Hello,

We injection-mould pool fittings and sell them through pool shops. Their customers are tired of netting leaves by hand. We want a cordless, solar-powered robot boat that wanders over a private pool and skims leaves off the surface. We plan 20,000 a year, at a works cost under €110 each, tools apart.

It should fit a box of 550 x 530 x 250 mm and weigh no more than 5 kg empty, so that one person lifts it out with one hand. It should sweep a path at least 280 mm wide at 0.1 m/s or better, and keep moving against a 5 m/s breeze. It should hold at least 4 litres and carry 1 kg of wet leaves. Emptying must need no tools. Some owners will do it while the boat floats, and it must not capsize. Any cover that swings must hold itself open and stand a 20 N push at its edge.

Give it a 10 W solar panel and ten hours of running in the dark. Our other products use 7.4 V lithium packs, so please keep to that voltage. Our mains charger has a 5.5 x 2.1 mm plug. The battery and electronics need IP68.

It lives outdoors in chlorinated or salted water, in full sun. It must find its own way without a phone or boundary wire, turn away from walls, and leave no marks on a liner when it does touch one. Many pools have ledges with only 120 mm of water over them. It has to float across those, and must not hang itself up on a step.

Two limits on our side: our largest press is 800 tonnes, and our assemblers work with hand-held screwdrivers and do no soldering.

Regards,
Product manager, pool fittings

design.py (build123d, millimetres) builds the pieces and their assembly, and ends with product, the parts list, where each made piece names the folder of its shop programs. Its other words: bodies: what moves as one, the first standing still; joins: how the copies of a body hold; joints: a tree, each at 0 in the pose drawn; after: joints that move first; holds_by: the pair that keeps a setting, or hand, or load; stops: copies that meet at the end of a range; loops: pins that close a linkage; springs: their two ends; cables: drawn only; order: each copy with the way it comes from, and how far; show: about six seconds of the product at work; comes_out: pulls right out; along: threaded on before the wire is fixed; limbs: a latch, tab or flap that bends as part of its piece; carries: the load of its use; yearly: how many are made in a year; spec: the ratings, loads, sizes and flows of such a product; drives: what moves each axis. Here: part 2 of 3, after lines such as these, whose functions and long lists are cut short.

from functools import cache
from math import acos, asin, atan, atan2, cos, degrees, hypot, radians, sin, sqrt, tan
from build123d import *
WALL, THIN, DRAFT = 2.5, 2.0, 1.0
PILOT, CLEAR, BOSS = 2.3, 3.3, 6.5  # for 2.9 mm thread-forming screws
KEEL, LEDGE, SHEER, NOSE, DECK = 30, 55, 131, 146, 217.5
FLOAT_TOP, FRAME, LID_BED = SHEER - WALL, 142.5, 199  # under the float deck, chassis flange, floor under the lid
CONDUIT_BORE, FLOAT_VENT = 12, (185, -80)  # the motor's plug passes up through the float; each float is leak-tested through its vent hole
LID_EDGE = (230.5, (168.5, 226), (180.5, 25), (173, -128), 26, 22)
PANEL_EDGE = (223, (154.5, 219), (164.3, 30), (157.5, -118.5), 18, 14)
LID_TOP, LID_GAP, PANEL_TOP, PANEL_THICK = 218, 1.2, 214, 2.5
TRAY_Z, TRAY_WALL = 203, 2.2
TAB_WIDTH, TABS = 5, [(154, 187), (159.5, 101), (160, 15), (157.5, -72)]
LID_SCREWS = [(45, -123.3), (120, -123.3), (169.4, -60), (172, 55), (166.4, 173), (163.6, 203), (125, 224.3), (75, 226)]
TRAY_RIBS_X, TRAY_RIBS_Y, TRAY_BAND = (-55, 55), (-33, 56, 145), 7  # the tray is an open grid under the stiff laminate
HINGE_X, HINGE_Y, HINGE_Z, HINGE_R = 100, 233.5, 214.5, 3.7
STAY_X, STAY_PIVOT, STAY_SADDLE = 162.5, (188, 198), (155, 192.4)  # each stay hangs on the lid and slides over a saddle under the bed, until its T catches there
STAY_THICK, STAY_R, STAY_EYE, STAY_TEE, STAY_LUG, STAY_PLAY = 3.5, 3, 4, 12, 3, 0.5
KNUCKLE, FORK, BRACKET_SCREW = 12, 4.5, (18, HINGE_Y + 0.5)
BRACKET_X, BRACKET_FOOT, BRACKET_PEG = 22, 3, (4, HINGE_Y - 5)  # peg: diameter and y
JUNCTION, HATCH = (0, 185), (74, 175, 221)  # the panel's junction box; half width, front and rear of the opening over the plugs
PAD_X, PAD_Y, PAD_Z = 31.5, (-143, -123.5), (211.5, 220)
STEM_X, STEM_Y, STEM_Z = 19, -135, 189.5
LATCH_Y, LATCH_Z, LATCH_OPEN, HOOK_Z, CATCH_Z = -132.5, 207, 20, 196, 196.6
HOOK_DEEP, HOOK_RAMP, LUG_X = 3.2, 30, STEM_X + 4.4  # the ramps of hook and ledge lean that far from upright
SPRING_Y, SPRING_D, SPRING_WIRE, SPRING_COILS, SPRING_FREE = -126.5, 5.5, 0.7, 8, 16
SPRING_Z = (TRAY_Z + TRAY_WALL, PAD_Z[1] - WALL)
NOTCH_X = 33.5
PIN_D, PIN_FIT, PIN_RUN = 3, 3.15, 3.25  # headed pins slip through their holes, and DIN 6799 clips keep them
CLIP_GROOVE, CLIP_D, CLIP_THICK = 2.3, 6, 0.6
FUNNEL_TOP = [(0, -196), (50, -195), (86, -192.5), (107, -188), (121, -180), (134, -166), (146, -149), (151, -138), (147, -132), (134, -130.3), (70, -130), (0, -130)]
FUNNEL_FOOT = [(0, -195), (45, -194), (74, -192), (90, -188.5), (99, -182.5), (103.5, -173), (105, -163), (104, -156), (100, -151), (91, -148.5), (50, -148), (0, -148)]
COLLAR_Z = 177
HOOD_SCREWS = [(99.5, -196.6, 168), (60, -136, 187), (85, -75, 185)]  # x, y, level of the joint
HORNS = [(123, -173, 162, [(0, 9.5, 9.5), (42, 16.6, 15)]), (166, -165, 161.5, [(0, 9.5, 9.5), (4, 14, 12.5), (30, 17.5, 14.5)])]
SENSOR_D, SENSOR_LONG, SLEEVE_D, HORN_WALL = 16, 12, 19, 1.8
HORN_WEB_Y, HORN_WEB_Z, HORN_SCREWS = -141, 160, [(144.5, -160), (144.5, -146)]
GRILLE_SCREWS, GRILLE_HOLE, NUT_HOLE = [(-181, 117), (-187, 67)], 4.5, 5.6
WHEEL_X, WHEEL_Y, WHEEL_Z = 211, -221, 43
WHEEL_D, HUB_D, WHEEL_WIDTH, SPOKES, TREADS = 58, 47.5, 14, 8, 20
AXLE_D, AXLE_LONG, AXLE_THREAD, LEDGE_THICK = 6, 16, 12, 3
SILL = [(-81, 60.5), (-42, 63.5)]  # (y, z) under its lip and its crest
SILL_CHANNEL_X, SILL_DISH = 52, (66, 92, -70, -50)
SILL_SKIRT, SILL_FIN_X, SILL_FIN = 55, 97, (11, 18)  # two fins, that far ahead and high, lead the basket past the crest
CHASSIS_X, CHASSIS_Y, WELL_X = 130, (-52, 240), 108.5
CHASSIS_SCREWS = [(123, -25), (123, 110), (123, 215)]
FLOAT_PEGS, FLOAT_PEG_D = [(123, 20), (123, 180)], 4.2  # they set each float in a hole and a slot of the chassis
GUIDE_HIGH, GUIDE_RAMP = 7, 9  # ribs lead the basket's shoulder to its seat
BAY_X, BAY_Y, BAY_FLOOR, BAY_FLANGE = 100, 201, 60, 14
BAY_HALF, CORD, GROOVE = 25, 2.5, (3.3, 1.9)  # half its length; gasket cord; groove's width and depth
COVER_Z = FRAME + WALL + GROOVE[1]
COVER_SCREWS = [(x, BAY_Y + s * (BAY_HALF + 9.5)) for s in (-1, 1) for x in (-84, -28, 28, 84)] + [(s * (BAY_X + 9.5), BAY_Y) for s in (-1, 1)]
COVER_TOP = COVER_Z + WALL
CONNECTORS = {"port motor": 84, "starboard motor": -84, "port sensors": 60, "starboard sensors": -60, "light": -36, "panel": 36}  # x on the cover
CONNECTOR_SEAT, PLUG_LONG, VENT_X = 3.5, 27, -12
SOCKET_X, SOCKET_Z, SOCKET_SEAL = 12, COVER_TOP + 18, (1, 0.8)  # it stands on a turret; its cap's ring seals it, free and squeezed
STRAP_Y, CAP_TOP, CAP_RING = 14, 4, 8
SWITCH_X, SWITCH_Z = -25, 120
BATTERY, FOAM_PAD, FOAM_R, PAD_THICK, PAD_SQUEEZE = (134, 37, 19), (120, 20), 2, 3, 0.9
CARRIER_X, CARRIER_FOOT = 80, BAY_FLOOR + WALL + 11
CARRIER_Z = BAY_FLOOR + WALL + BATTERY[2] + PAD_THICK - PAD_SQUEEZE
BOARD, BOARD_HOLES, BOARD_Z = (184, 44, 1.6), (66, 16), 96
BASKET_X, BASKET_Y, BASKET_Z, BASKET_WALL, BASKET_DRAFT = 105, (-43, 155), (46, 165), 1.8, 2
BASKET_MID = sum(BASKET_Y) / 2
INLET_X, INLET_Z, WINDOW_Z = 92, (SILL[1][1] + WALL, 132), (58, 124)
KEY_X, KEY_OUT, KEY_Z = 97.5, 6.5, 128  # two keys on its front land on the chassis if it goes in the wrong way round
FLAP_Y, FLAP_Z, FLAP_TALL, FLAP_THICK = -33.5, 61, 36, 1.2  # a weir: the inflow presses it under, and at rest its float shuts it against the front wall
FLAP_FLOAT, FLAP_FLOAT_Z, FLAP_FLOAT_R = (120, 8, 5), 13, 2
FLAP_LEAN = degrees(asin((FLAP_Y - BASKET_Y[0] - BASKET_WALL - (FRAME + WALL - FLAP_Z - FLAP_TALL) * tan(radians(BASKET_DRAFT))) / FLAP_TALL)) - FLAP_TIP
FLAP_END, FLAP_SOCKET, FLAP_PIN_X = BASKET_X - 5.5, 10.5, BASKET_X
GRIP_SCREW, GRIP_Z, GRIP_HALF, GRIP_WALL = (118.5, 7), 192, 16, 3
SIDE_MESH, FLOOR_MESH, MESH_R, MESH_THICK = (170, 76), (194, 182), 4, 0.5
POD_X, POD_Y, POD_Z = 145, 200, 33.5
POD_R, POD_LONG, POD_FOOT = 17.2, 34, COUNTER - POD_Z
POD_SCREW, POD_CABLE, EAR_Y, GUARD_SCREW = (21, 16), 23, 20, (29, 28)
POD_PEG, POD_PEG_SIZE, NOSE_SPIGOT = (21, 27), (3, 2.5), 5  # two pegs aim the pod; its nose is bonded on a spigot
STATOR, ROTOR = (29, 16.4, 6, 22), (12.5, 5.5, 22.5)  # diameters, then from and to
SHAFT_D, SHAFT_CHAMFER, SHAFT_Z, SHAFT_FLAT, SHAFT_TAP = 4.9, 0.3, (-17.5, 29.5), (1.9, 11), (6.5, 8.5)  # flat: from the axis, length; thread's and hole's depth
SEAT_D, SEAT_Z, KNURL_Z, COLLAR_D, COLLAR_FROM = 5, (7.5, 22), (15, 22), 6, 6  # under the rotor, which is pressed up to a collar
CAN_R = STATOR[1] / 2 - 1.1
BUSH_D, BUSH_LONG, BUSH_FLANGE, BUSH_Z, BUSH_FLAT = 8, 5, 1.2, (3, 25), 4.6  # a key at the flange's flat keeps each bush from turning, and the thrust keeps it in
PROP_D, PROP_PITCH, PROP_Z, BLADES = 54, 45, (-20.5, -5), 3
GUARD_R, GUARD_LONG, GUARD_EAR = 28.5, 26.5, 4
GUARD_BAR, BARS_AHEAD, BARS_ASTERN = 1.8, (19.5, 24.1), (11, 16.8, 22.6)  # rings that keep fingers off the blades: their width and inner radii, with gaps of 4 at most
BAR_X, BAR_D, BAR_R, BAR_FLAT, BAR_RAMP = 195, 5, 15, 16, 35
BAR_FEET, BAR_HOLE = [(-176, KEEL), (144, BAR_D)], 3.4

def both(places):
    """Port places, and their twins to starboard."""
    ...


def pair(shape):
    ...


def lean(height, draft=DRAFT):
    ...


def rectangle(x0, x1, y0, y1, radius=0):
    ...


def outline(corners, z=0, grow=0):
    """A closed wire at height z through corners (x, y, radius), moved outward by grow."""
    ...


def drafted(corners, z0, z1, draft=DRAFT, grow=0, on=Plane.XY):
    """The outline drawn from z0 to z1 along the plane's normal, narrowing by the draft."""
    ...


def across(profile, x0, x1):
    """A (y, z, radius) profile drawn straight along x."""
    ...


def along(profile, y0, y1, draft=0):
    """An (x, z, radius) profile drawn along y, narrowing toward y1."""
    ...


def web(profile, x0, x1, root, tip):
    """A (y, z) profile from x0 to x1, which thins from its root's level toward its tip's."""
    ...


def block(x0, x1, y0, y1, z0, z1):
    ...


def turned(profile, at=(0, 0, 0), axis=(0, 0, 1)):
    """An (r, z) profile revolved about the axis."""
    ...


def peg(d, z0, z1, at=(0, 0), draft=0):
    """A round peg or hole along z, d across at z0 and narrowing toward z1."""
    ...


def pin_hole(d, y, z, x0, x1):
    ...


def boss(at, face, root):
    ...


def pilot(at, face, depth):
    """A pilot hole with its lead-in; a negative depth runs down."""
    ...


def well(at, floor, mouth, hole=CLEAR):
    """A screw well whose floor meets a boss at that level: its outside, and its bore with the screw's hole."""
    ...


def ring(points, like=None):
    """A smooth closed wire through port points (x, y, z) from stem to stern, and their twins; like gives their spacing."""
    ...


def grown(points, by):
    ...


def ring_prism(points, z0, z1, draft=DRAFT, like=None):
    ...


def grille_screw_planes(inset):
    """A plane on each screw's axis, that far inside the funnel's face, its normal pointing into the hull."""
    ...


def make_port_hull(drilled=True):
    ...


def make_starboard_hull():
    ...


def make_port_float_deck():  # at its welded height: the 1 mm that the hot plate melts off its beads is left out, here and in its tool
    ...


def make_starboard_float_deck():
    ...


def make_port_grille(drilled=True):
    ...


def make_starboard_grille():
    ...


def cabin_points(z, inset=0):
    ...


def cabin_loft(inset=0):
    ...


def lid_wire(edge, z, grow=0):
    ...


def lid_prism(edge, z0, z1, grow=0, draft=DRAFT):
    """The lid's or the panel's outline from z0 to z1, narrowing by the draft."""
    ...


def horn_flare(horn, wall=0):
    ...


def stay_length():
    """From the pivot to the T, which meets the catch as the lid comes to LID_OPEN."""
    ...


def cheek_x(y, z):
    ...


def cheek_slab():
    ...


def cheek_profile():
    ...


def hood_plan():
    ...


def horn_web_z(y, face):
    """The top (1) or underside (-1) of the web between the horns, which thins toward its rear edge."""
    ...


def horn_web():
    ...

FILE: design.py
@cache
def make_intake_hood():
    nose = [p[:2] for p in cabin_points(NOSE)]
    plate = Solid.make_loft([ring([(x, y, z) for x, y in grown(nose, -less)], cabin_points(COLLAR_Z)) for z, less in ((NOSE - WALL, 2), (NOSE, 0))], ruled=True)
    wells = [well(at, at[2], NOSE - WALL) for at in both(HOOD_SCREWS)]
    with BuildPart() as hood:
        add((plate & drafted(hood_plan(), NOSE + 1, NOSE - 4, 1.2)).solid())
        add(pair((cheek_slab() & cheek_profile()).solid()))
        add([ring_prism(grown(FUNNEL_FOOT, THIN), COLLAR_Z - 0.3, NOSE - 1, -DRAFT, FUNNEL_TOP), *(outside for outside, _ in wells)])
        add([boss(at, horn_web_z(at[1] - BOSS / 2, -1), NOSE - 1) for at in both(HORN_SCREWS)])
        add([ring_prism(FUNNEL_FOOT, COLLAR_Z, NOSE - 4, -DRAFT, FUNNEL_TOP), *(bore for _, bore in wells)], mode=Mode.SUBTRACT)
        add([pilot(at, horn_web_z(at[1] - BOSS / 2, -1), -10.5) for at in both(HORN_SCREWS)], mode=Mode.SUBTRACT)
    return hood.part


@cache
def make_port_sensor_housing():
    socket, (x, y0), end = SLEEVE_D / 2, HORN_SCREWS[0], SENSOR_LONG + 1.5
    with BuildPart() as housing:
        add([(shape & cabin_loft(WALL + 0.2)).solid() for shape in (horn_web(), *(horn_flare(horn, HORN_WALL) for horn in HORNS))])
        add([turned([(0, 0), (socket + HORN_WALL, 0), (socket + HORN_WALL - 0.2, end), (0, end)], horn[:3], (0, 1, 0)) for horn in HORNS])
        add([horn_flare(horn) for horn in HORNS], mode=Mode.SUBTRACT)
        add([turned([(0, -0.1), (socket - 0.7, -0.1), (socket - 0.7, 1), (socket, 1), (socket + lean(34), 35), (0, 35)], horn[:3], (0, 1, 0)) for horn in HORNS], mode=Mode.SUBTRACT)
        add(drafted([(x - CLEAR / 2, y0 - 2, 1.5), (x + CLEAR / 2, y0 - 2, 1.5), (x + CLEAR / 2 + 0.3, HORN_WEB_Y + 1), (x - CLEAR / 2 - 0.3, HORN_WEB_Y + 1)], HORN_WEB_Z - 3, HORN_WEB_Z + 3, 0), mode=Mode.SUBTRACT)
    return housing.part


def make_starboard_sensor_housing():
    return mirror(make_port_sensor_housing(), Plane.YZ)


def make_sensor_sleeve():
    """Its front bead snaps through the horn's throat, and its two lips shut the transducer in."""
    r0, r1, end = SENSOR_D / 2 - 0.15, SLEEVE_D / 2, SENSOR_LONG + 1.5
    bead = [(r0, 0.3), (r0 - 0.4, -0.1), (r0, -1.2), (r1 - 0.8, -1.2), (r1 - 0.2, -0.6), (r1 - 0.2, 0)]
    with BuildPart() as sleeve:
        add(turned([*bead, (r1 - 0.66, 0), (r1 - 0.66, 1), (r1 + 0.04, 1), (r1 + 0.04 + lean(end - 1), end), (r0 - 2, end), (r0 - 2, SENSOR_LONG), (r0, SENSOR_LONG)]))
    return sleeve.part


def make_transducer():
    r = SENSOR_D / 2
    with BuildPart() as transducer:
        add(turned([(0, 0.8), (2.2, 0.8), (2.8, 0), (r - 0.5, 0), (r, 0.5), (r, SENSOR_LONG), (0, SENSOR_LONG)]))
    return transducer.part


# ---------------------------------------------------------------- lid and latch


def latch_stop_y():
    """Where the pad's rear edge stands when the latch is fully open."""
    return LATCH_Y + (PAD_Y[1] - LATCH_Y) * cos(radians(LATCH_OPEN)) + (PANEL_TOP + 0.3 - LATCH_Z + 3.2) * sin(radians(LATCH_OPEN))


def knuckle_profile():
    y, z, r = HINGE_Y, HINGE_Z, HINGE_R
    return [(y - 9, z + r), (y + r, z + r, r - 0.01), (y + r, z - r, r - 0.01), (y - 2, z - r), (y - 6, z - r - 3), (y - 9, z - r - 3)]


@cache
def make_lid_frame():
    low = TRAY_Z + TRAY_WALL
    tabs = [drafted(rectangle(x, x + 6, y - TAB_WIDTH / 2, y + TAB_WIDTH / 2), PANEL_TOP, LID_TOP, 2) for x, y in TABS]
    rear_tab = drafted(rectangle(-TAB_WIDTH / 2, TAB_WIDTH / 2, PANEL_EDGE[0] - 4, PANEL_EDGE[0] + 2), PANEL_TOP, LID_TOP, 2)
    with BuildPart() as channel:
        add(lid_prism(LID_EDGE, low - 1, LID_TOP - TRAY_WALL, -THIN))
        add([lid_prism(PANEL_EDGE, low - 2, LID_TOP, THIN, -0.6), drafted(rectangle(-NOTCH_X - THIN, NOTCH_X + THIN, -140, -110), low - 2, LID_TOP, -DRAFT)], mode=Mode.SUBTRACT)
        add([peg(5.6 if abs(at[0]) > 160 else BOSS + 2, low - 2, LID_TOP, at, -DRAFT) for at in both(LID_SCREWS)], mode=Mode.SUBTRACT)
    with BuildPart() as frame:
        add(lid_prism(LID_EDGE, low, LID_TOP))
        fillet(frame.edges().group_by(Axis.Z)[-1], 3)
        add([lid_prism(PANEL_EDGE, PANEL_TOP, LID_TOP + 1, 0, -2), lid_prism(PANEL_EDGE, PANEL_TOP, low - 1, 0, -DRAFT)], mode=Mode.SUBTRACT)
        add([t for tab in tabs for t in pair(tab)] + [rear_tab] + pair(across(knuckle_profile(), HINGE_X - KNUCKLE / 2, HINGE_X + KNUCKLE / 2)))
        add(channel.part.solids() + [pilot(at, low, 9) for at in both(LID_SCREWS)], mode=Mode.SUBTRACT)
        add([drafted(rectangle(-NOTCH_X, NOTCH_X, -140, latch_stop_y(), 2), low - 1, LID_TOP + 1, -0.6), drafted(rectangle(-NOTCH_X + 4, NOTCH_X - 4, -130, -110), PANEL_TOP + 0.3, LID_TOP + 1, -30)], mode=Mode.SUBTRACT)
        add(pair(pin_hole(PIN_RUN, HINGE_Y, HINGE_Z, HINGE_X - KNUCKLE, HINGE_X + KNUCKLE)), mode=Mode.SUBTRACT)
    return frame.part


def latch_lug():
    y, z = LATCH_Y, LATCH_Z
    return across([(y - 3.5, TRAY_Z), (y + 10, TRAY_Z), (y + 10, TRAY_Z + TRAY_WALL), (y + 3.5, z + 3.5, 3), (y - 3.5, z + 3.5, 3)], STEM_X + 0.4, LUG_X)


def stay_lugs():
    (y, z), near = STAY_PIVOT, STAY_THICK / 2 + STAY_PLAY - 0.1
    profile = [(y - 8.5, TRAY_Z + 1), (y - 3, z - STAY_EYE, 3), (y + 3, z - STAY_EYE, 3), (y + 8.5, TRAY_Z + 1)]
    return [web(profile, x, x + STAY_LUG, TRAY_Z + 1, z - STAY_EYE - 1) for x in (STAY_X - near - STAY_LUG, STAY_X + near)]


@cache
def make_lid_tray():
    bed, flange = PANEL_TOP - PANEL_THICK, TRAY_Z + TRAY_WALL
    grid = lambda half: [rectangle(-170, 170, y - half, y + half) for y in TRAY_RIBS_Y] + [rectangle(x - half, x + half, -130, 230) for x in TRAY_RIBS_X]
    windows = lid_prism(PANEL_EDGE, bed - TRAY_WALL - 1, bed + 1, -0.3 - TRAY_BAND, -3).cut(*(drafted(band, bed - 4, bed + 2, 3) for band in grid(TRAY_BAND / 2)))
    pads = [rectangle(x - 0.7, x + 0.7, BASKET_MID - GRIP_HALF, BASKET_MID + GRIP_HALF) for x in TRAY_RIBS_X]
    with BuildPart() as tray:
        add([lid_prism(LID_EDGE, flange, TRAY_Z, 0, 2), lid_prism(PANEL_EDGE, flange - 1, bed, -0.3, 2)])
        add([lid_prism(PANEL_EDGE, TRAY_Z - 1, bed - TRAY_WALL, -0.3 - THIN, 2), *windows.solids()], mode=Mode.SUBTRACT)
        add([(drafted(rib, bed - 1, TRAY_Z + 1, 0.6) & lid_prism(PANEL_EDGE, TRAY_Z, bed, -1.3)).solid() for rib in grid(0.7)])
        add([drafted(pad, bed - 1, GRIP_Z + 1, 0.6) for pad in pads])  # they keep the basket on its seat, and the lid won't latch unless it is home
        add([drafted(rectangle(-14, 14, STEM_Y, -126), flange, TRAY_Z, 2), *pair(latch_lug()), peg(SPRING_D - 2 * SPRING_WIRE - 0.3, flange - 1, flange + 2.5, (0, SPRING_Y), 5)])
        add(pair(drafted(rectangle(164, 166, -100, -80), TRAY_Z + 1, LID_BED, 2)))  # feet on which the shut lid rests
        add([twin for lug in stay_lugs() for twin in pair(lug)])
        add([peg(CLEAR, TRAY_Z - 1, flange + 0.1, at) for at in both(LID_SCREWS)], mode=Mode.SUBTRACT)
        add([pin_hole(PIN_FIT, LATCH_Y, LATCH_Z, -30, 30), *pair(pin_hole(PIN_FIT, *STAY_PIVOT, STAY_X - 8, STAY_X + 8))], mode=Mode.SUBTRACT)
    return tray.part


def make_lid_stay():  # about its pivot, lying along -x
    length, half = stay_length(), STAY_THICK / 2
    with BuildPart() as stay:
        for way in (1, -1):
            add([drafted(rectangle(-length, 0, -STAY_R, STAY_R), 0, way * half), peg(2 * STAY_EYE, 0, way * half, draft=DRAFT), peg(2 * STAY_R, 0, way * STAY_TEE / 2, (-length, 0), DRAFT)])
        Hole(PIN_RUN / 2)
        add([peg(2.4, way * STAY_TEE / 2, way * 1, (-length, 0), DRAFT) for way in (1, -1)], mode=Mode.SUBTRACT)  # cores out the T
    return stay.part


def make_solar_panel():
    with BuildPart() as panel:
        extrude(Face(lid_wire(PANEL_EDGE, PANEL_TOP - PANEL_THICK, -0.6)), PANEL_THICK, dir=(0, 0, 1))
        add(drafted(rectangle(JUNCTION[0] - 14, JUNCTION[0] + 14, JUNCTION[1] - 9, JUNCTION[1] + 9, 2), PANEL_TOP - 1, TRAY_Z + 1, 0))
    return panel.part


def make_latch():
    pad = rectangle(-PAD_X, PAD_X, *PAD_Y, 8)
    hook = [(STEM_Y - 1, SPRING_Z[1] + 1), (LATCH_Y + 3.7, SPRING_Z[1] + 1), (LATCH_Y + 3.5, LATCH_Z - 3.5, 3), (STEM_Y, LATCH_Z - 7), (STEM_Y, HOOK_Z), (STEM_Y + HOOK_DEEP, HOOK_Z), (STEM_Y + HOOK_DEEP, STEM_Z + HOOK_DEEP / tan(radians(HOOK_RAMP))), (STEM_Y, STEM_Z), (STEM_Y - 1, STEM_Z)]
    with BuildPart() as latch:
        add(drafted(pad, *PAD_Z, 2))
        chamfer(latch.edges().group_by(Axis.Z)[-1], 2.2)
        add([drafted(pad, PAD_Z[0] - 1, SPRING_Z[1], 4, -2.2), drafted(rectangle(-24, 24, -130, -120), PAD_Z[0] - 1, SPRING_Z[1], 2)], mode=Mode.SUBTRACT)
        add(drafted([(-STEM_X, STEM_Y - 3, 2.4), (STEM_X, STEM_Y - 3, 2.4), (STEM_X, STEM_Y + 0.15), (-STEM_X, STEM_Y + 0.15)], SPRING_Z[1] + 1, STEM_Z, 0.6))
        fillet([e for e in latch.edges().group_by(Axis.Z)[0] if e.center().Y < STEM_Y - 2.5], 1.2)
        add(pair(web(hook, STEM_X - 4, STEM_X - 0.4, PAD_Z[1], STEM_Z - 1)) + [peg(SPRING_D - 2 * SPRING_WIRE - 0.3, SPRING_Z[1] + 1, SPRING_Z[1] - 2, (0, SPRING_Y), 5)])
        add(pair(pin_hole(PIN_RUN, LATCH_Y, LATCH_Z, STEM_X - 5, STEM_X + 1)), mode=Mode.SUBTRACT)
    return latch.part


def make_latch_spring():
    with BuildPart() as spring:
        with BuildSketch():
            Circle(SPRING_D / 2)
            Circle(SPRING_D / 2 - SPRING_WIRE, mode=Mode.SUBTRACT)
        extrude(amount=SPRING_Z[1] - SPRING_Z[0])
    return spring.part


def make_hinge_bracket():
    y, z, r, inner = HINGE_Y, HINGE_Z, HINGE_R, KNUCKLE / 2 + 0.4
    post = [(y - r - 0.3, LID_BED + 1), (y + r + 0.3, LID_BED + 1), (y + r, z + r, r - 0.1), (y - r, z + r, r - 0.1)]
    with BuildPart() as bracket:
        add(drafted(rectangle(-BRACKET_X, BRACKET_X, y - 10, y + r + 0.4, 2), LID_BED, LID_BED + BRACKET_FOOT, 2))
        add(pair(web(post, inner - 0.2, inner + FORK, LID_BED, z + r + 1)))
        add(peg(BRACKET_PEG[0], LID_BED, LID_BED - 2, (0, BRACKET_PEG[1]), 8))
        add([peg(CLEAR, LID_BED - 1, LID_BED + 4, (s * BRACKET_SCREW[0], BRACKET_SCREW[1])) for s in (-1, 1)] + [pin_hole(PIN_FIT, y, z, -15, 15)], mode=Mode.SUBTRACT)
    return bracket.part


# ---------------------------------------------------------------- guide wheel


def hub_rim():
    r, h = HUB_D / 2, WHEEL_WIDTH / 2
    return [(r - 0.15, -h), (r, -1.2), (r + 1.2, -1), (r + 1.2, 1), (r, 1.2), (r - 0.15, h)]


def make_wheel_hub():
    r, h, nave, bore = HUB_D / 2 - 2.6, WHEEL_WIDTH / 2, AXLE_LONG / 2 - 0.3, AXLE_D / 2 + 0.12
    spoke = [(-0.7, -h + 0.5), (0.7, -h + 0.5), (0.9, 0), (0.7, h - 0.5), (-0.7, h - 0.5), (-0.9, 0)]
    with BuildPart() as hub:
        add(turned([(bore + lean(nave, 0.7), -nave), (5.4, -nave), (5.6, -1), (r, -1), (r + 0.15, -h), *hub_rim(), (r + 0.15, h), (r, 1), (5.6, 1), (5.4, nave), (bore + lean(nave, 0.7), nave), (bore, 0)]))
        with PolarLocations(0, SPOKES):
            add(across(spoke, 4.5, r + 1))
    return hub.part


def make_tyre():
    r, h = WHEEL_D / 2, WHEEL_WIDTH / 2
    with BuildPart() as tyre:
        add(turned([*hub_rim(), (r - 0.15, h, 2), (r, 0), (r - 0.15, -h, 2)]))
        with PolarLocations(r, TREADS, 180 / TREADS):
            Box(2.4, 2, WHEEL_WIDTH + 2, mode=Mode.SUBTRACT)
    return tyre.part


# ---------------------------------------------------------------- chassis and dry bay


def bay_plan():
    return rectangle(-BAY_X, BAY_X, BAY_Y - BAY_HALF, BAY_Y + BAY_HALF, 8)


def basket_step():
    """The outline of the shoulder on which the basket sits."""
    return rectangle(-BASKET_X - 7.5, BASKET_X + 7.5, BASKET_Y[0] - 2, BASKET_Y[1] + 2, 6)


def sill_z(y):
    (y0, z0), (y1, z1) = SILL
    return z0 + (z1 - z0) * (y - y0) / (y1 - y0)


def stern_plane(x, inset=0):
    """A plane on the outside of the dry bay's rear wall, looking aft."""
    normal = Vector(0, cos(radians(DRAFT)), -sin(radians(DRAFT)))
    return Plane(Vector(x, BAY_Y + BAY_HALF + WALL - lean(COVER_Z - SWITCH_Z), SWITCH_Z) - normal * inset, x_dir=(1, 0, 0), z_dir=normal)


def switch_hole():
    return peg(12.4, -4, 6).moved(Plane((SWITCH_X, BAY_Y + BAY_HALF, SWITCH_Z), z_dir=(0, 1, 0)).location)


def guide_ribs():
    """Ramps on the port side, stern and port bow of the basket's seat."""
    (_, front, _), _, (side, rear, _), _ = basket_step()
    top, ribs = FRAME + WALL, []
    for x, y, turn, flare in ((side, -5, -90, 4.5), (side, 130, -90, 4.5), (60, rear, 0, 2.3), (WELL_X + 1.3, front + 0.4, 180, 4.5)):
        high = top + GUIDE_HIGH + GUIDE_RAMP
        profile = [(0.3, top - 1), (0.6, top + GUIDE_HIGH), (0.6 + flare, high), (1.5 + flare, high), (1.8 + flare, top - 1)]
        ribs.append(web(profile, -0.9, 0.9, top - 1, high + 1).moved(Location((x, y, 0), (0, 0, turn))))
    return ribs


def rail_slab(inner, outer):
    x = lambda z: WELL_X - lean(FRAME + WALL - z)
    return along([(x(z) + out, z) for z, out in ((50, inner), (50, outer), (FRAME + WALL, outer), (FRAME + WALL, inner))], -60, 170)


@cache
def make_chassis():
    (y0, z0), (y1, z1), front, top = *SILL, CHASSIS_Y[0], FRAME + WALL
    rail = [(front, top), (BASKET_Y[1] + 2, top), (BASKET_Y[1], SHEER - 2), (-8, SHEER - 2, 10), (y1 + 16, z1 + 1, 6), (y1, z1 + 1), (front - lean(top - z1), z1)]
    half = [(cheek_x(y0, z0) - 0.8, y0, 2), (cheek_x(front - 3, z1) - 0.8, front - 3), (WELL_X - 0.3, y1 + 1)]
    sill = [(y0 - 1, sill_z(y0 - 1)), (y1 - 2.4, sill_z(y1 - 2.4)), (y1 - 2.1, SILL_SKIRT), (y1 - 0.3, SILL_SKIRT), (y1, z1 + WALL), (y0 + 3, sill_z(y0 + 3) + WALL, 6), (y0 - 1, sill_z(y0 - 1) + 1.3)]
    ahead, high = y1 - SILL_FIN[0], z1 + WALL + SILL_FIN[1]
    fin = [(y1 - 0.3, z1 + 1), (y1 - 0.3, z1 + WALL), (ahead, high), (ahead - 2, high), (ahead - 8, sill_z(ahead - 8) + 1)]
    dish = drafted(rectangle(*SILL_DISH, 9), z0, z1 + 5, -20) & across([(y, sill_z(y) + WALL + up) for y, up in ((y0, -0.5), (y1, -0.5), (y1, 2), (y0, 2))], 0, 130)
    channel = [(SILL_CHANNEL_X + s * wide, y, 2) for s, wide, y in ((-1, 2.5, y0 + 6), (1, 2.5, y0 + 6), (1, 6, y1 - 6), (-1, 6, y1 - 6))]
    with BuildPart() as chassis:
        add(drafted(rectangle(-CHASSIS_X, CHASSIS_X, *CHASSIS_Y, 8), top, FRAME))
        add(drafted(basket_step(), top - 1, top + GUIDE_HIGH - 1, DRAFT, 2.6) - drafted(basket_step(), top - 2, top + 8, -BASKET_DRAFT, 0.6))  # a kerb round the basket
        add(drafted(rectangle(-WELL_X, WELL_X, front - 10, BASKET_Y[1] + 1), top + 8, FRAME - 1, DRAFT, lean(8)), mode=Mode.SUBTRACT)
        add(pair((rail_slab(0, 2.3) & across(rail, 100, 120)).solid()))
        add((across(sill, -130, 130) & drafted(half + [(-x, *rest) for x, *rest in half[::-1]], z1 + 5, z1 - 14, 0.6)).solid())
        add(pair((drafted(channel, z1 + 5, z0 - 2, DRAFT, 1.8) & across([(y0, z0 + 1), (y1, z1 + 1), (y1, z0 - 3), (y0, z0 - 3)], -130, 130)).solid()))  # channels stiffen the sill
        add(pair(drafted(channel, z1 + 5, z0)) + pair(dish.solid()), mode=Mode.SUBTRACT)
        add([twin for rib in (*guide_ribs(), web(fin, SILL_FIN_X - 1, SILL_FIN_X + 1, z0, high + 1)) for twin in pair(rib)])
        # The dry bay, with a groove for its gasket
        add([drafted(bay_plan(), COVER_Z, BAY_FLOOR, DRAFT, WALL), drafted(bay_plan(), top - 1, COVER_Z, 2, GROOVE[0] + 3)])
        add([peg(BOSS, COVER_Z, FRAME - 9, at, 0.7) for at in COVER_SCREWS])
        add([drafted(bay_plan(), COVER_Z, BAY_FLOOR + WALL), drafted(bay_plan(), top, COVER_Z + 1, -2, GROOVE[0] + 1.45) - drafted(bay_plan(), top - 1, COVER_Z + 2, 2, 1.6)], mode=Mode.SUBTRACT)
        cradle = [rectangle(x - 0.8, x + 0.8, *sorted((BAY_Y + s * (BATTERY[1] / 2 + 0.3), BAY_Y + s * (BAY_HALF - 0.5)))) for x in (-45, 0, 45) for s in (-1, 1)]
        add([drafted(rib, BAY_FLOOR + 1, BAY_FLOOR + 11) for rib in cradle] + [boss(at, CARRIER_FOOT, BAY_FLOOR + 1) for at in both([(CARRIER_X, BAY_Y)])])
        add([pilot(at, COVER_Z, -11.5) for at in COVER_SCREWS] + [pilot(at, CARRIER_FOOT, -10) for at in both([(CARRIER_X, BAY_Y)])], mode=Mode.SUBTRACT)
        add([peg(CLEAR + 0.5, FRAME - 1, top + 1, at) for at in both(CHASSIS_SCREWS)], mode=Mode.SUBTRACT)
        with BuildSketch(Plane.XY.offset(FRAME)):
            with Locations(both(FLOAT_PEGS[:1])):
                Circle(FLOAT_PEG_D / 2 + 0.15)
            with Locations(both(FLOAT_PEGS[1:])):
                SlotCenterToCenter(1.5, FLOAT_PEG_D + 0.3, rotation=90)
        extrude(amount=WALL, mode=Mode.SUBTRACT)
        add(switch_hole(), mode=Mode.SUBTRACT)
    return chassis.part


def make_bay_gasket():
    path = outline(bay_plan(), 0, 1.5 + GROOVE[0] / 2)
    with BuildPart() as gasket:
        with BuildSketch(Plane(path @ 0, z_dir=path % 0)):
            Circle(CORD / 2)
        sweep(path=path)
    return gasket.part


def make_bay_cover():
    top, rib, turret = COVER_TOP, BAY_HALF + 3.7, (SOCKET_X, BAY_Y)
    with BuildPart() as cover:
        add(drafted(rectangle(-BAY_X - BAY_FLANGE, BAY_X + BAY_FLANGE, BAY_Y - BAY_HALF - BAY_FLANGE, BAY_Y + BAY_HALF + BAY_FLANGE, 12), COVER_Z, top, 2))
        add([drafted(rectangle(-BAY_X, BAY_X, y - 0.9, y + 0.9), top - 1, top + 5, 2) for y in (BAY_Y - rib, BAY_Y + rib)])  # they stiffen it over the gasket; water runs off at their ends
        add(drafted(bay_plan(), COVER_Z + 1, COVER_Z - 4, 2, -0.3) - drafted(bay_plan(), COVER_Z + 2, COVER_Z - 5, -2, -2.2))  # pilot in the bay's mouth
        add(peg(25, top - 1, SOCKET_Z, turret, 2))
        add([peg(20.6, COVER_Z - 1, SOCKET_Z - WALL, turret, 2), peg(8.2, top, SOCKET_Z + 1, turret)], mode=Mode.SUBTRACT)
        with Locations([(*at, top) for at in COVER_SCREWS]):
            Hole(CLEAR / 2 + 0.15)
        with Locations([(x, BAY_Y, top) for x in (*CONNECTORS.values(), VENT_X)]):
            Hole(6.15)
    return cover.part


def make_socket_cap():  # a plug on a strap, whose ring lies under the socket's flange
    low, high = -SOCKET_SEAL[1], CAP_TOP
    top = low + SOCKET_SEAL[0]
    strap = [(5.5, low), (STRAP_Y + 2, low, 2.2), (STRAP_Y + 2, high, 2.2), (5.5, high), (5.5, high - 1), (STRAP_Y + 1, high - 1, 1.2), (STRAP_Y + 1, top, 1.2), (5.5, top)]
    with BuildPart() as cap:
        add(turned([(1.8, -1.5), (2.6, -1.5), (3.05, 0), (3.1, 2), (6.5, 2), (6.5, high, 1), (0, high), (0, 2), (1.7, 2)]))
        add([turned([(CAP_RING / 2, low), (6.5, low), (6.5, top), (CAP_RING / 2, top)]), across(strap, -2, 2)])
        add(drafted(rectangle(-3, 3, -12, -4, 2.5), high - 1.5, high, 0))  # pull tab
    return cap.part


def board_screws():
    return [(sx * BOARD_HOLES[0], BAY_Y + sy * BOARD_HOLES[1]) for sx in (-1, 1) for sy in (-1, 1)]


def carrier_profile(lift):
    leg, end = BATTERY[0] / 2 + 4, CARRIER_X + 6
    half = [(end, CARRIER_FOOT + lift), (leg + 0.6 + lift, CARRIER_FOOT + lift, 3 - lift), (leg + lift, CARRIER_Z + lift, 1 + lift)]
    return half + [(-x, *rest) for x, *rest in half[::-1]]


def make_battery_carrier():
    half = BOARD[1] / 2 - 1
    with BuildPart() as carrier:
        add(along(carrier_profile(0) + carrier_profile(THIN)[::-1], BAY_Y - half, BAY_Y + half))
        add([boss(at, BOARD_Z, CARRIER_Z + 1) for at in board_screws()])
        add([drafted(rectangle(-BOARD_HOLES[0] + 2, BOARD_HOLES[0] - 2, y - 0.7, y + 0.7), CARRIER_Z + 1, CARRIER_Z + 7) for y in (BAY_Y - BOARD_HOLES[1], BAY_Y + BOARD_HOLES[1])])
        add(pair(drafted(rectangle(BATTERY[0] / 2 + 0.4, BATTERY[0] / 2 + 4.6, BAY_Y - 0.8, BAY_Y + 0.8), CARRIER_Z + 1, CARRIER_FOOT)))
        add([pilot(at, BOARD_Z, -9.5) for at in board_screws()] + [peg(CLEAR, CARRIER_FOOT - 1, CARRIER_FOOT + 3, at) for at in both([(CARRIER_X, BAY_Y)])], mode=Mode.SUBTRACT)
    return carrier.part


def make_battery():  # four 18650 cells in a sleeve
    with BuildPart() as battery:
        with BuildSketch(Plane.YZ):
            with Locations((0, BATTERY[2] / 2)):
                RectangleRounded(BATTERY[1], BATTERY[2], 8)
        extrude(amount=BATTERY[0] / 2, both=True)
    return battery.part


def make_battery_pad():
    with BuildPart() as pad:
        with BuildSketch():
            RectangleRounded(*FOAM_PAD, FOAM_R)
        extrude(amount=PAD_THICK)
    return pad.part


def make_desiccant():
    with BuildPart() as sachet:
        Box(45, 24, 5, align=(Align.CENTER, Align.CENTER, Align.MIN))
        fillet(sachet.edges().filter_by(Axis.X), 2)
    return sachet.part


def make_main_board():
    with BuildPart() as board:
        with BuildSketch():
            RectangleRounded(*BOARD[:2], 3)
            with GridLocations(2 * BOARD_HOLES[0], 2 * BOARD_HOLES[1], 2, 2):
                Circle(1.6, mode=Mode.SUBTRACT)
        extrude(amount=BOARD[2])
    return board.part


# ---------------------------------------------------------------- basket


def basket_ring(z, inset):
    less = inset + (FRAME + WALL - z) * tan(radians(BASKET_DRAFT))
    return outline(rectangle(less - BASKET_X, BASKET_X - less, BASKET_Y[0] + less, BASKET_Y[1] - less, 5 - inset), z)


def basket_body(inset=0):
    seat = FRAME + WALL
    return Solid.make_loft([basket_ring(z, inset) for z in (BASKET_Z[0] + inset, seat + 4)], ruled=True) + drafted(basket_step(), seat + inset, BASKET_Z[1] + inset, -BASKET_DRAFT, -inset)


def basket_wall_planes():
    """Planes on the inside of the port, starboard and rear walls, at the middle of their windows."""
    z, tilt = sum(WINDOW_Z) / 2, radians(BASKET_DRAFT)
    inset = BASKET_WALL + lean(FRAME + WALL - z, BASKET_DRAFT)
    sides = [((s * (BASKET_X - inset), BASKET_MID + 6, z), Vector(-s, 0, 0)) for s in (1, -1)] + [((0, BASKET_Y[1] - inset, z), Vector(0, -1, 0))]
    return [Plane(at, x_dir=Vector(0, 0, 1).cross(way), z_dir=way * cos(tilt) + Vector(0, 0, sin(tilt))) for at, way in sides]


def grip_screws():
    return both([(GRIP_SCREW[0], BASKET_MID + s * GRIP_SCREW[1]) for s in (-1, 1)])


@cache
def make_basket():
    top, tall, front = BASKET_Z[1], WINDOW_Z[1] - WINDOW_Z[0], BASKET_Y[0]
    key = [(front + 1.5, top), (front + 1.5, KEY_Z), (front - KEY_OUT + 1.5, KEY_Z), (front - KEY_OUT, KEY_Z + 2), (front - KEY_OUT - 0.5, top)]
    with BuildPart() as basket:
        add(basket_body())
        add(drafted(rectangle(-BASKET_X - 10.5, BASKET_X + 10.5, BASKET_Y[0] - 5, BASKET_Y[1] + 5, 8), top, top - BASKET_WALL))
        add([drafted(rectangle(-GRIP_SCREW[0] - 5, GRIP_SCREW[0] + 5, BASKET_MID - GRIP_HALF - 1, BASKET_MID + GRIP_HALF + 1, 4), top, top - BASKET_WALL), *(boss(at, top - 10.5, top - 1) for at in grip_screws())])
        add(pair(pin_hole(7, FLAP_Y, FLAP_Z, BASKET_X - 5, FLAP_PIN_X)))
        add(pair(web(key, KEY_X - 1.1, KEY_X + 1.1, top, KEY_Z - 1)))
        add([basket_body(BASKET_WALL), *(pilot(at, top, -8.5) for at in grip_screws())], mode=Mode.SUBTRACT)
        add([along(rectangle(-INLET_X, INLET_X, *INLET_Z, 6), BASKET_Y[0] - 5, BASKET_Y[0] + 8), *pair(pin_hole(PIN_D - 0.06, FLAP_Y, FLAP_Z, BASKET_X - 7, WELL_X))], mode=Mode.SUBTRACT)
        for wall in basket_wall_planes():
            with BuildSketch(Plane(wall.origin, x_dir=wall.x_dir, z_dir=(wall.z_dir.X, wall.z_dir.Y, 0))):
                with GridLocations(33, 0, 5, 1):
                    RectangleRounded(28, tall, 5)
            extrude(amount=4, both=True, mode=Mode.SUBTRACT)
        with BuildSketch(Plane.XY.offset(BASKET_Z[0])):
            with Locations((0, BASKET_MID)), HexLocations(13, 8, 6):
                RegularPolygon(11, 6, major_radius=False)
        extrude(amount=BASKET_WALL, mode=Mode.SUBTRACT)
    return basket.part

def make_mesh(size):
    with BuildPart() as mesh:
        with BuildSketch():
            RectangleRounded(*size, MESH_R)
        extrude(amount=MESH_THICK)
    return mesh.part


def make_side_mesh():
    return make_mesh(SIDE_MESH)


def make_floor_mesh():
    return make_mesh(FLOOR_MESH)


def grip_arch(drop, half_width=20):
    """All that lies under the basket handle's top, less the drop."""
    foot = BASKET_Z[1] + GRIP_WALL
    half = [(140, foot - 20), (140, foot), (GRIP_SCREW[0] - 5, foot, 3), (80, GRIP_Z, 40)]
    return drafted(half + [(-x, *rest) for x, *rest in half[::-1]], -BASKET_MID - half_width, -BASKET_MID + half_width, 0, -drop, Plane.XZ)


def make_basket_handle():
    plan = rectangle(-GRIP_SCREW[0] - 5, GRIP_SCREW[0] + 5, BASKET_MID - GRIP_HALF, BASKET_MID + GRIP_HALF, 4)
    with BuildPart() as handle:
        add((drafted(plan, BASKET_Z[1], GRIP_Z + 1, 2) & grip_arch(0)).solid())
        add([(drafted(plan, BASKET_Z[1] - 1, GRIP_Z, 2, -GRIP_WALL) & grip_arch(GRIP_WALL)).solid(), grip_arch(11)], mode=Mode.SUBTRACT)
        add([peg(CLEAR, BASKET_Z[1] - 1, BASKET_Z[1] + GRIP_WALL + 1, at) for at in grip_screws()], mode=Mode.SUBTRACT)
    return handle.part


def make_flap():  # about its hinge
    half, end, (long, wide, _) = INLET_X + 4.5, FLAP_END, FLAP_FLOAT
    channel = rectangle(-long / 2 - 0.5, long / 2 + 0.5, FLAP_FLOAT_Z - wide / 2 + 0.3, FLAP_FLOAT_Z + wide / 2 - 0.3, FLAP_FLOAT_R)
    with BuildPart() as flap:
        add(along(rectangle(-half, half, -2, FLAP_TALL, 3), -FLAP_THICK / 2, FLAP_THICK / 2))
        add([along(rectangle(x - 0.55, x + 0.55, 3, FLAP_TALL - 12), 0, 3.2, 2) for x in (-80, 80)] + [along(rectangle(-90, 90, -0.55, 0.55), 0, 3.2, 2)])
        add(drafted(channel, 0, -4.5, DRAFT, 1.1, Plane.XZ) - drafted(channel, 1, -5, -0.6, -0.05, Plane.XZ))  # grips the float
        add(pair(pin_hole(6, 0, 0, end - FLAP_SOCKET - 1.5, end)))
        add(pair(pin_hole(PIN_D + 0.3, 0, 0, end - FLAP_SOCKET, end + 1)), mode=Mode.SUBTRACT)
    return flap.part


def make_flap_float():  # closed-cell foam
    with BuildPart() as strip:
        with BuildSketch():
            RectangleRounded(*FLAP_FLOAT[:2], FLAP_FLOAT_R)
        extrude(amount=FLAP_FLOAT[2])
    return strip.part


# ---------------------------------------------------------------- drive pod, all of it


def pod_holes():
    """The holes up through the pod's foot, for two screws and the lead."""
    spots = [(-POD_SCREW[0], POD_SCREW[1], CLEAR + 0.2), (POD_SCREW[0], POD_SCREW[1], CLEAR + 0.2), (0, POD_CABLE, 6)]
    return [turned([(0, 0), (d / 2, 0), (d / 2, 5), (0, 5)], (x, POD_FOOT - 4, z), (0, 1, 0)) for x, z, d in spots]


def pod_pegs():
    r, long = POD_PEG_SIZE[0] / 2, POD_PEG_SIZE[1]
    return [turned([(0, -1), (r, -1), (r, 0), (r - 0.03, long - 0.8), (r - 0.5, long), (0, long)], (x, POD_FOOT, z), (0, 1, 0)) for x, z in both([POD_PEG])]


def pod_ears():
    return [(0, EAR_Y), (0, -EAR_Y)]


@cache
def make_pod_housing():
    end, can, (gx, gy) = POD_LONG, CAN_R, GUARD_SCREW
    with BuildPart() as housing:
        add(peg(2 * POD_R, end, 0, draft=DRAFT))
        add([drafted(rectangle(-5.5, 5.5, 12, POD_FOOT - 1), end, 12), drafted(rectangle(-1.5, 1.5, 12, POD_FOOT - 1), 13, 1), boss((0, EAR_Y), 0, 13)])
        add(across([(POD_FOOT, 0), (POD_FOOT, end), (POD_FOOT - 3, end), (POD_FOOT - 2.4, 0)], -gx - 3, gx + 3))
        add(pod_pegs())
        add([drafted(rectangle(-3.6, 3.6, -EAR_Y - 3.6, -12, 3.4), end, 0, 0.6), *pair(drafted([(gx - 3.6, gy - 3.6, 3.4), (gx + 3.6, gy - 3.6, 3.4), (gx + 3.6, POD_FOOT - 1), (gx - 3.6, POD_FOOT - 1)], end, 0, 0.6))])
        # The stator's dry room in front, and the rotor's wet can behind
        add(turned([(can + 1, 2), (STATOR[0] / 2 + 0.1, 2), (POD_R - THIN, end + 1), (0, end + 1), (0, BUSH_Z[1] + 7.6), (5.6, BUSH_Z[1] + 7.6), (5.7, BUSH_Z[1] + 1.5), (can + 0.75, BUSH_Z[1] + 1.5)]), mode=Mode.SUBTRACT)
        add(turned([(0, -1), (can, -1), (can, 0), (can - 0.25, BUSH_Z[1]), (BUSH_D / 2 - 0.04, BUSH_Z[1]), (BUSH_D / 2 - 0.04, BUSH_Z[1] + 6), (0, BUSH_Z[1] + 6)]), mode=Mode.SUBTRACT)
        add([drafted(rectangle(-3.5, 3.5, 10, POD_FOOT - 2.6), end + 1, 14), *pod_holes()], mode=Mode.SUBTRACT)
        with PolarLocations(0, 4, 45):
            add(drafted(rectangle(11.5, 15.5, -0.7, 0.7), 1, STATOR[2]))  # the stator's stops
        add(drafted(rectangle(BUSH_FLAT + 0.15, can + 0.2, -2.2, 2.2), BUSH_Z[1] + 0.1, BUSH_Z[1] - 0.9, 2))
        add([pilot(at, 0, 10) for at in pod_ears() + both([GUARD_SCREW])] + [peg(3.8, end + 1, 12, at, 0.6) for at in pod_ears()[1:] + both([GUARD_SCREW])], mode=Mode.SUBTRACT)
    return housing.part


def make_pod_nose():
    with BuildPart() as nose:
        add(turned([(0, 0), (POD_R, 0), (POD_R - 0.6, 15, 14), (0, 15)]))
        add([drafted(rectangle(-5.5, 5.5, 12, POD_FOOT - 0.3), 0, 2.2, 10), drafted(rectangle(-3.6, 3.6, -EAR_Y - 3.6, -12, 3.4), 0, 2.2, 10), peg(2 * (POD_R - THIN - 0.15), 0, -NOSE_SPIGOT, draft=1.5)])
        add(turned([(0, -6), (POD_R - 3.4, -6), (POD_R - 3.7, 12.5, 11), (0, 12.5)]), mode=Mode.SUBTRACT)
    return nose.part


def finger_ring(inner, z0, z1):
    """One ring of the gratings ahead of the propeller and astern of it."""
    return turned([(inner, z0), (inner + GUARD_BAR, z0), (inner + GUARD_BAR - 0.1, z1), (inner + 0.1, z1)])


def make_rotor_retainer():  # it also carries the grating ahead of the propeller
    with BuildPart() as retainer:
        add([peg(2 * (POD_R - 0.6), 0, -WALL, draft=2), drafted(rectangle(-3.6, 3.6, -EAR_Y - 3.6, EAR_Y + 3.6, 3.4), 0, -WALL, 2), *(finger_ring(inner, 0, -WALL) for inner in BARS_AHEAD)])
        with PolarLocations(0, 6, 30):
            add(drafted(rectangle(15, BARS_AHEAD[-1] + 0.9, -1, 1), 0, -WALL, 2))
        add(turned([(0, 0), (CAN_R - 0.1, 0), (CAN_R - 0.1, BUSH_Z[0] - 0.5), (CAN_R - 0.6, BUSH_Z[0]), (0, BUSH_Z[0])]))
        add(drafted(rectangle(BUSH_FLAT + 0.15, 6.1, -2.2, 2.2), BUSH_Z[0] - 0.1, BUSH_Z[0] + 0.9, 2))
        Hole(BUSH_D / 2 - 0.04)
        with Locations(pod_ears()):
            Hole(CLEAR / 2)
    return retainer.part


def make_bush():
    r0, r1 = SHAFT_D / 2 + 0.13, BUSH_D / 2
    with BuildPart() as bush:
        add(turned([(r0 + lean(BUSH_LONG + BUSH_FLANGE, 0.6), -BUSH_LONG), (r1 - 0.3, -BUSH_LONG), (r1, -3), (r1, 0), (5.5, 0), (5.5, BUSH_FLANGE), (r0, BUSH_FLANGE)]))
        add(block(BUSH_FLAT, 6, -6, 6, -1, BUSH_FLANGE + 1), mode=Mode.SUBTRACT)
    return bush.part


def make_stator():
    with BuildPart() as stator:
        outer, bore, z0, z1 = STATOR
        add(turned([(bore / 2, z0), (outer / 2, z0), (outer / 2, z1), (bore / 2, z1)]))
        add(turned([(bore / 2 + 0.8, z1), (outer / 2 - 1.2, z1), (outer / 2 - 1.2, z1 + 3.5, 2), (bore / 2 + 0.8, z1 + 3.5, 2)]))  # end turns
    return stator.part


def make_rotor():
    with BuildPart() as rotor:
        d, z0, z1 = ROTOR
        bore, collar = SEAT_D / 2 - 0.02, COLLAR_D / 2 + 0.1
        add(turned([(bore, SEAT_Z[0] + 0.3), (bore + 0.3, SEAT_Z[0]), (collar, SEAT_Z[0]), (collar, z0), (d / 2, z0, 0.8), (d / 2, z1, 0.8), (bore, z1)]))
    return rotor.part


def make_shaft():
    r, edge, (z0, z1) = SHAFT_D / 2, SHAFT_CHAMFER, SHAFT_Z
    with BuildPart() as shaft:
        add(turned([(0, z0), (r - edge, z0), (r, z0 + edge), (r, z1 - edge), (r - edge, z1), (0, z1)]))
        add(peg(SEAT_D, *SEAT_Z))  # its straight knurl stands to 5.15
        add(peg(COLLAR_D, COLLAR_FROM, SEAT_Z[0]))
        add(block(SHAFT_FLAT[0], r + 1, -r, r, z0 - 1, z0 + SHAFT_FLAT[1]), mode=Mode.SUBTRACT)
        add(turned([(0, z0 - 1), (1.25, z0 - 1), (1.25, z0 + SHAFT_TAP[0]), (1.025, z0 + SHAFT_TAP[0]), (1.025, z0 + SHAFT_TAP[1]), (0, z0 + SHAFT_TAP[1] + 0.6)]), mode=Mode.SUBTRACT)  # M2.5
    return shaft.part


def screw_sector(root, tip, reach, arc, floor=None):
    """A twisted sector of the propeller's pitch, root to tip thick; with a floor, all that lies under its top face."""
    sections = []
    for k in range(9):
        angle = arc * (k / 8 - 0.5)
        z = sum(PROP_Z) / 2 + PROP_PITCH * angle / 360
        low = [(3, z - root / 2), (reach, z - tip / 2)] if floor is None else [(3, floor), (reach, floor)]
        sections.append((Plane.XZ * outline([*low, (reach, z + tip / 2), (3, z + root / 2)])).rotate(Axis.Z, angle))
    return Solid.make_loft(sections)


@cache
def make_port_propeller():
    blade = screw_sector(2.8, 1.2, PROP_D / 2 + 1, 116) & Solid.extrude(Face(Wire([Edge.make_ellipse(11.5, 10.5)])).moved(Location((PROP_D / 2 - 11.5, 0, -30))), (0, 0, 30))
    with BuildPart() as propeller:
        add([peg(11, sum(PROP_Z) / 2, end, draft=DRAFT) for end in PROP_Z])
        with PolarLocations(0, BLADES):
            add(blade.solid())
        add(peg(SHAFT_D + 0.14, SHAFT_Z[0], 0, draft=-0.6) - drafted(rectangle(SHAFT_FLAT[0] + 0.07, 5, -5, 5), SHAFT_Z[0], SHAFT_Z[0] + SHAFT_FLAT[1] - 0.5, 0.6), mode=Mode.SUBTRACT)
        Hole(1.4)
    return propeller.part


def make_starboard_propeller():
    return mirror(make_port_propeller(), Plane.XZ)


def make_propeller_guard():
    r, end = GUARD_R, -GUARD_LONG
    reach = hypot(*GUARD_SCREW)
    with BuildPart() as guard:
        add(turned([(r + 0.3, 0), (r + 0.3 + THIN, 0), (r - 0.2 + THIN, end, 1.5), (r - 0.2, end)]))
        add([peg(14, end + WALL, end, draft=2), *(finger_ring(inner, end + WALL, end) for inner in BARS_ASTERN)])
        with PolarLocations(0, 6, 30):
            add(drafted(rectangle(5, r + 0.5, -1, 1), end + WALL, end, 3))
        with PolarLocations(0, 2, degrees(atan(GUARD_SCREW[1] / GUARD_SCREW[0])), 180 - 2 * degrees(atan(GUARD_SCREW[1] / GUARD_SCREW[0])), endpoint=True):
            add(drafted([(r + 0.4, -8), (reach + 4, -3.5, 3), (reach + 4, 3.5, 3), (r + 0.4, 8)], 0, -GUARD_EAR, 2))
        with Locations(both([GUARD_SCREW])):
            Hole(CLEAR / 2)
    return guard.part


def bar_corners():
    """The corners of the bar's centre line as (y, z), from bow to stern."""
    (y0, z0), (y1, sole) = [(y, z - BAR_D / 2) for y, z in BAR_FEET]
    knee = y0 + 24
    return [(y0 - BAR_FLAT / 2, z0), (knee, z0), (knee + (z0 - sole) / tan(radians(BAR_RAMP)), sole), (y1 + BAR_FLAT / 2, sole)]


def make_stranding_bar():
    corners, thick, wide, neck, r = bar_corners(), 0.4 * BAR_D, 1.96 * BAR_D, 1.2 * BAR_D, BAR_D / 2
    (y0, z0), (y1, z1) = corners[0], corners[-1]
    spot = lambda y, z, angle: (r * cos(radians(angle)), y, z + r * sin(radians(angle)))
    rod = lambda y, z: Wire([Edge.make_three_point_arc(*(spot(y, z, start + turn) for turn in (0, 45, 90))) for start in (225, 315, 45, 135)])
    flat = lambda y, z: Plane.XZ.offset(-y) * outline(rectangle(-wide / 2, wide / 2, z + r - thick, z + r))
    with BuildPart() as bar:
        with BuildLine(Plane.YZ) as path:
            FilletPolyline((y0 + BAR_FLAT + neck, z0), *corners[1:-1], (y1 - BAR_FLAT - neck, z1), radius=BAR_R)
        sweep(Face(rod(y0 + BAR_FLAT + neck, z0)), path.line)
        for y, z, way in ((y0, z0, 1), (y1, z1, -1)):
            add(Solid.make_loft([flat(y, z), flat(y + way * BAR_FLAT, z), rod(y + way * (BAR_FLAT + neck), z)], ruled=True))
        with Locations([(0, y, z) for y, z in BAR_FEET]):
            Hole(BAR_HOLE / 2)
    return bar.part


# ---------------------------------------------------------------- standard parts


@cache
def make_screw(d, length, head, height, point):
    """A pan head screw with a cross recess."""
    tip = (0.3, 0.8 * d) if point else (d / 2 - 0.3, 0.3)
    with BuildPart() as screw:
        add(turned([(0, -length), (tip[0], -length), (d / 2, tip[1] - length), (d / 2, 0), (head / 2, 0), (head / 2, height / 2), (head / 3, height), (0, height)]))
        with Locations((0, 0, height)):
            Box(head * 0.55, 0.7, height * 1.2, mode=Mode.SUBTRACT)
            Box(0.7, head * 0.55, height * 1.2, mode=Mode.SUBTRACT)
    return screw.part


@cache
def make_nut(d, flats, height, collar=0):
    with BuildPart() as nut:
        with BuildSketch():
            RegularPolygon(flats / 2, 6, major_radius=False)
        extrude(amount=height)
        if collar:
            add(peg(flats * 0.94, height, height + collar, draft=15))
        Hole(d / 2)
    return nut.part


def make_press_nut():  # M4; its knurl stands to 6
    with BuildPart() as nut:
        add([peg(NUT_HOLE + 0.06, 0, -2.3), peg(8.5, 0, 3)])
        Hole(2)
    return nut.part


def make_washer():
    with BuildPart() as washer:
        add(turned([(2.65, 0), (5, 0), (5, 1), (2.65, 1)]))
    return washer.part


def make_pin(length):  # its knurl stands to 3.2 over the 4 mm that are pressed in
    r = PIN_D / 2
    with BuildPart() as pin:
        add(turned([(0, 0), (r - 0.3, 0), (r, 0.3), (r, length - 0.3), (r - 0.3, length), (0, length)]))
    return pin.part


def make_headed_pin(grip):  # from under its head; the groove for its clip begins at the grip
    r, groove, end = PIN_D / 2, grip + CLIP_THICK + 0.05, grip + 2
    with BuildPart() as pin:
        add(turned([(0, -1), (2.5, -1), (2.5, 0), (r, 0), (r, grip), (CLIP_GROOVE / 2, grip), (CLIP_GROOVE / 2, groove), (r, groove), (r, end - 0.5), (r - 0.4, end), (0, end)]))
    return pin.part


def make_clip():
    with BuildPart() as clip:
        with BuildSketch():
            Circle(CLIP_D / 2)
            Circle(CLIP_GROOVE / 2, mode=Mode.SUBTRACT)
            Polygon((0, -0.97), (0.8, -0.97), (CLIP_D / 2, -1.15), (CLIP_D / 2, 1.15), (0.8, 0.97), (0, 0.97), align=None, mode=Mode.SUBTRACT)
        extrude(amount=CLIP_THICK)
    return clip.part


def make_wheel_axle():  # shoulder screw, from the shoulder's end
    with BuildPart() as axle:
        add([peg(10, -AXLE_LONG - 4.5, -AXLE_LONG), peg(AXLE_D, -AXLE_LONG, 0), peg(5, 0, AXLE_THREAD)])
        with BuildSketch(Plane.XY.offset(-AXLE_LONG - 4.5)):
            RegularPolygon(1.5, 6, major_radius=False)
        extrude(amount=2.5, mode=Mode.SUBTRACT)
    return axle.part


def make_connector():
    with BuildPart() as connector:
        with BuildSketch():
            RegularPolygon(7.5, 6, major_radius=False)
        extrude(amount=CONNECTOR_SEAT)
        add(turned([(0, -10), (4.5, -10), (4.5, -9), (6, -9), (6, 1), (4, 1), (4, CONNECTOR_SEAT + 6), (0, CONNECTOR_SEAT + 6)]))
    return connector.part


def make_plug():
    with BuildPart() as plug:
        add(turned([(4, 0), (5, 0), (5, 9), (4.3, 9), (4.3, 10), (4.8, 10), (4.5, 19), (3.2, PLUG_LONG), (0, PLUG_LONG), (0, 6.5), (4, 6.5)]))
    return plug.part


def make_vent_patch():
    with BuildPart() as patch:
        Cylinder(6, 0.4, align=(Align.CENTER, Align.CENTER, Align.MIN))
    return patch.part


def make_vent():
    with BuildPart() as vent:
        with BuildSketch():
            RegularPolygon(8, 6, major_radius=False)
        extrude(amount=3)
        add(turned([(0, -8), (6, -8), (6, 3), (7.5, 3), (7.5, 6.5, 1.5), (0, 6.5)]))
    return vent.part


def make_switch():
    with BuildPart() as switch:
        add(turned([(0, -19), (5, -19), (5, -12), (6, -12), (6, 0), (8.5, 0), (8.5, 2.5, 1), (5.5, 2.5), (5, 6.5, 2.5), (0, 6.5)]))
    return switch.part


def make_socket():
    with BuildPart() as socket:
        add(turned([(0, -13), (3.25, -13), (3.25, -8), (4, -8), (4, 0), (5, 0), (5, 2), (2.85, 2), (2.85, -7), (1, -7), (1, 0), (0, 0)]))
    return socket.part


# ---------------------------------------------------------------- assembly

SIDES = (1, -1)
HOME, UPSIDE_DOWN, AFT = Location(), (180, 0, 0), (-90, 0, 0)
PODS = [Location((side * POD_X, POD_Y, POD_Z), (90, 0, 0)) for side in SIDES]
HINGE_GRIP, LATCH_GRIP, STAY_GRIP, FLAP_PIN = 22, 47.5, 11, 14
FLAP = Location((0, FLAP_Y, FLAP_Z), (FLAP_LEAN, 0, 0))
SOCKET = Location((SOCKET_X, BAY_Y, SOCKET_Z + SOCKET_SEAL[1]))
# Each headed pin as (x of its middle, y, z, grip, the way it points, the way its clip opens)
HINGE_PINS = [(side * HINGE_X, HINGE_Y, HINGE_Z, HINGE_GRIP, -side, -1) for side in SIDES]
STAY_PINS = [(side * STAY_X, *STAY_PIVOT, STAY_GRIP, -side, 1) for side in SIDES]
LATCH_PINS = [(0, LATCH_Y, LATCH_Z, LATCH_GRIP, -1, 1)]


def on_pins(pins, end):
    """Under the heads (-1) or at the grooves (1)."""
    return [Plane((x + end * way * grip / 2, y, z), x_dir=(0, 0, opens), z_dir=(way, 0, 0)).location for x, y, z, grip, way, opens in pins]


def on_cover(kind, lift=0):
    return [Location((x, BAY_Y, COVER_TOP + lift)) for name, x in CONNECTORS.items() if name.endswith(kind)]


def on_grille(inset, way):
    planes = grille_screw_planes(inset)
    return [Plane((side * p.origin.X, p.origin.Y, p.origin.Z), z_dir=(side * way * p.z_dir.X, way * p.z_dir.Y, way * p.z_dir.Z)).location for side in SIDES for p in planes]


if __name__ == "__main__":
    long_screw, short_screw = make_screw(2.9, 13, 5.5, 2.4, True), make_screw(2.9, 9.5, 5.5, 2.4, True)
    grille_screw, propeller_screw = make_screw(4, 8, 8, 3.1, False), make_screw(2.5, 8, 5, 2.1, False)
    bar, hub, tyre, axle, washer, bracket = make_stranding_bar(), make_wheel_hub(), make_tyre(), make_wheel_axle(), make_washer(), make_hinge_bracket()
    nose, retainer, guard, bush, shaft = make_pod_nose(), make_rotor_retainer(), make_propeller_guard(), make_bush(), make_shaft()
    stator, rotor, stay, sleeve, transducer, mesh = make_stator(), make_rotor(), make_lid_stay(), make_sensor_sleeve(), make_transducer(), make_side_mesh()
    press_nut, connector, lead_plug, patch, clip = make_press_nut(), make_connector(), make_plug(), make_vent_patch(), make_clip()
    hinge_pin, stay_pin, flap_pin = make_headed_pin(HINGE_GRIP), make_headed_pin(STAY_GRIP), make_pin(FLAP_PIN)
    assembly = Compound(children=[
        HOME * make_chassis(),  # Chassis-1
        HOME * make_port_hull(),  # Port hull-1
        HOME * make_starboard_hull(),  # Starboard hull-1
        HOME * make_port_float_deck(),  # Port float deck-1
        HOME * make_starboard_float_deck(),  # Starboard float deck-1
        *[Location((x, y, SHEER)) * patch for x, y in both([FLOAT_VENT])],  # Float vent
        *[Location((x, y, FRAME + WALL)) * long_screw for x, y in both(CHASSIS_SCREWS)],  # Chassis screw
        HOME * make_port_grille(),  # Port grille-1
        HOME * make_starboard_grille(),  # Starboard grille-1
        *[place * grille_screw for place in on_grille(-WALL, -1)],  # Grille screw, nylon patch
        *[place * press_nut for place in on_grille(WALL, 1)],  # Grille nut
        *[Location((side * BAR_X, 0, 0)) * bar for side in SIDES],  # Anti-stranding bar
        *[Location((side * BAR_X, y, z - 0.4 * BAR_D), UPSIDE_DOWN) * long_screw for side in SIDES for y, z in BAR_FEET],  # Bar screw
        *[Location((side * WHEEL_X, WHEEL_Y, WHEEL_Z)) * hub for side in SIDES],  # Guide wheel hub
        *[Location((side * WHEEL_X, WHEEL_Y, WHEEL_Z)) * tyre for side in SIDES],  # Guide wheel tyre
        *[Location((side * WHEEL_X, WHEEL_Y, LEDGE - LEDGE_THICK - 1)) * axle for side in SIDES],  # Wheel axle
        *[Location((side * WHEEL_X, WHEEL_Y, LEDGE - LEDGE_THICK - 1)) * washer for side in SIDES],  # Axle washer
        *[Location((side * WHEEL_X, WHEEL_Y, LEDGE)) * make_nut(5, 8, 4.7, 1.5) for side in SIDES],  # Axle nut
        *[pod * make_pod_housing() for pod in PODS],  # Pod housing
        *[pod * Location((0, 0, POD_LONG)) * nose for pod in PODS],  # Pod nose
        *[pod * stator for pod in PODS],  # Motor stator
        *[pod * rotor for pod in PODS],  # Motor rotor
        *[pod * shaft for pod in PODS],  # Propeller shaft
        *[pod * Location((0, 0, z)) * washer for pod in PODS for z in (ROTOR[1] - 1, ROTOR[2])],  # Thrust washer
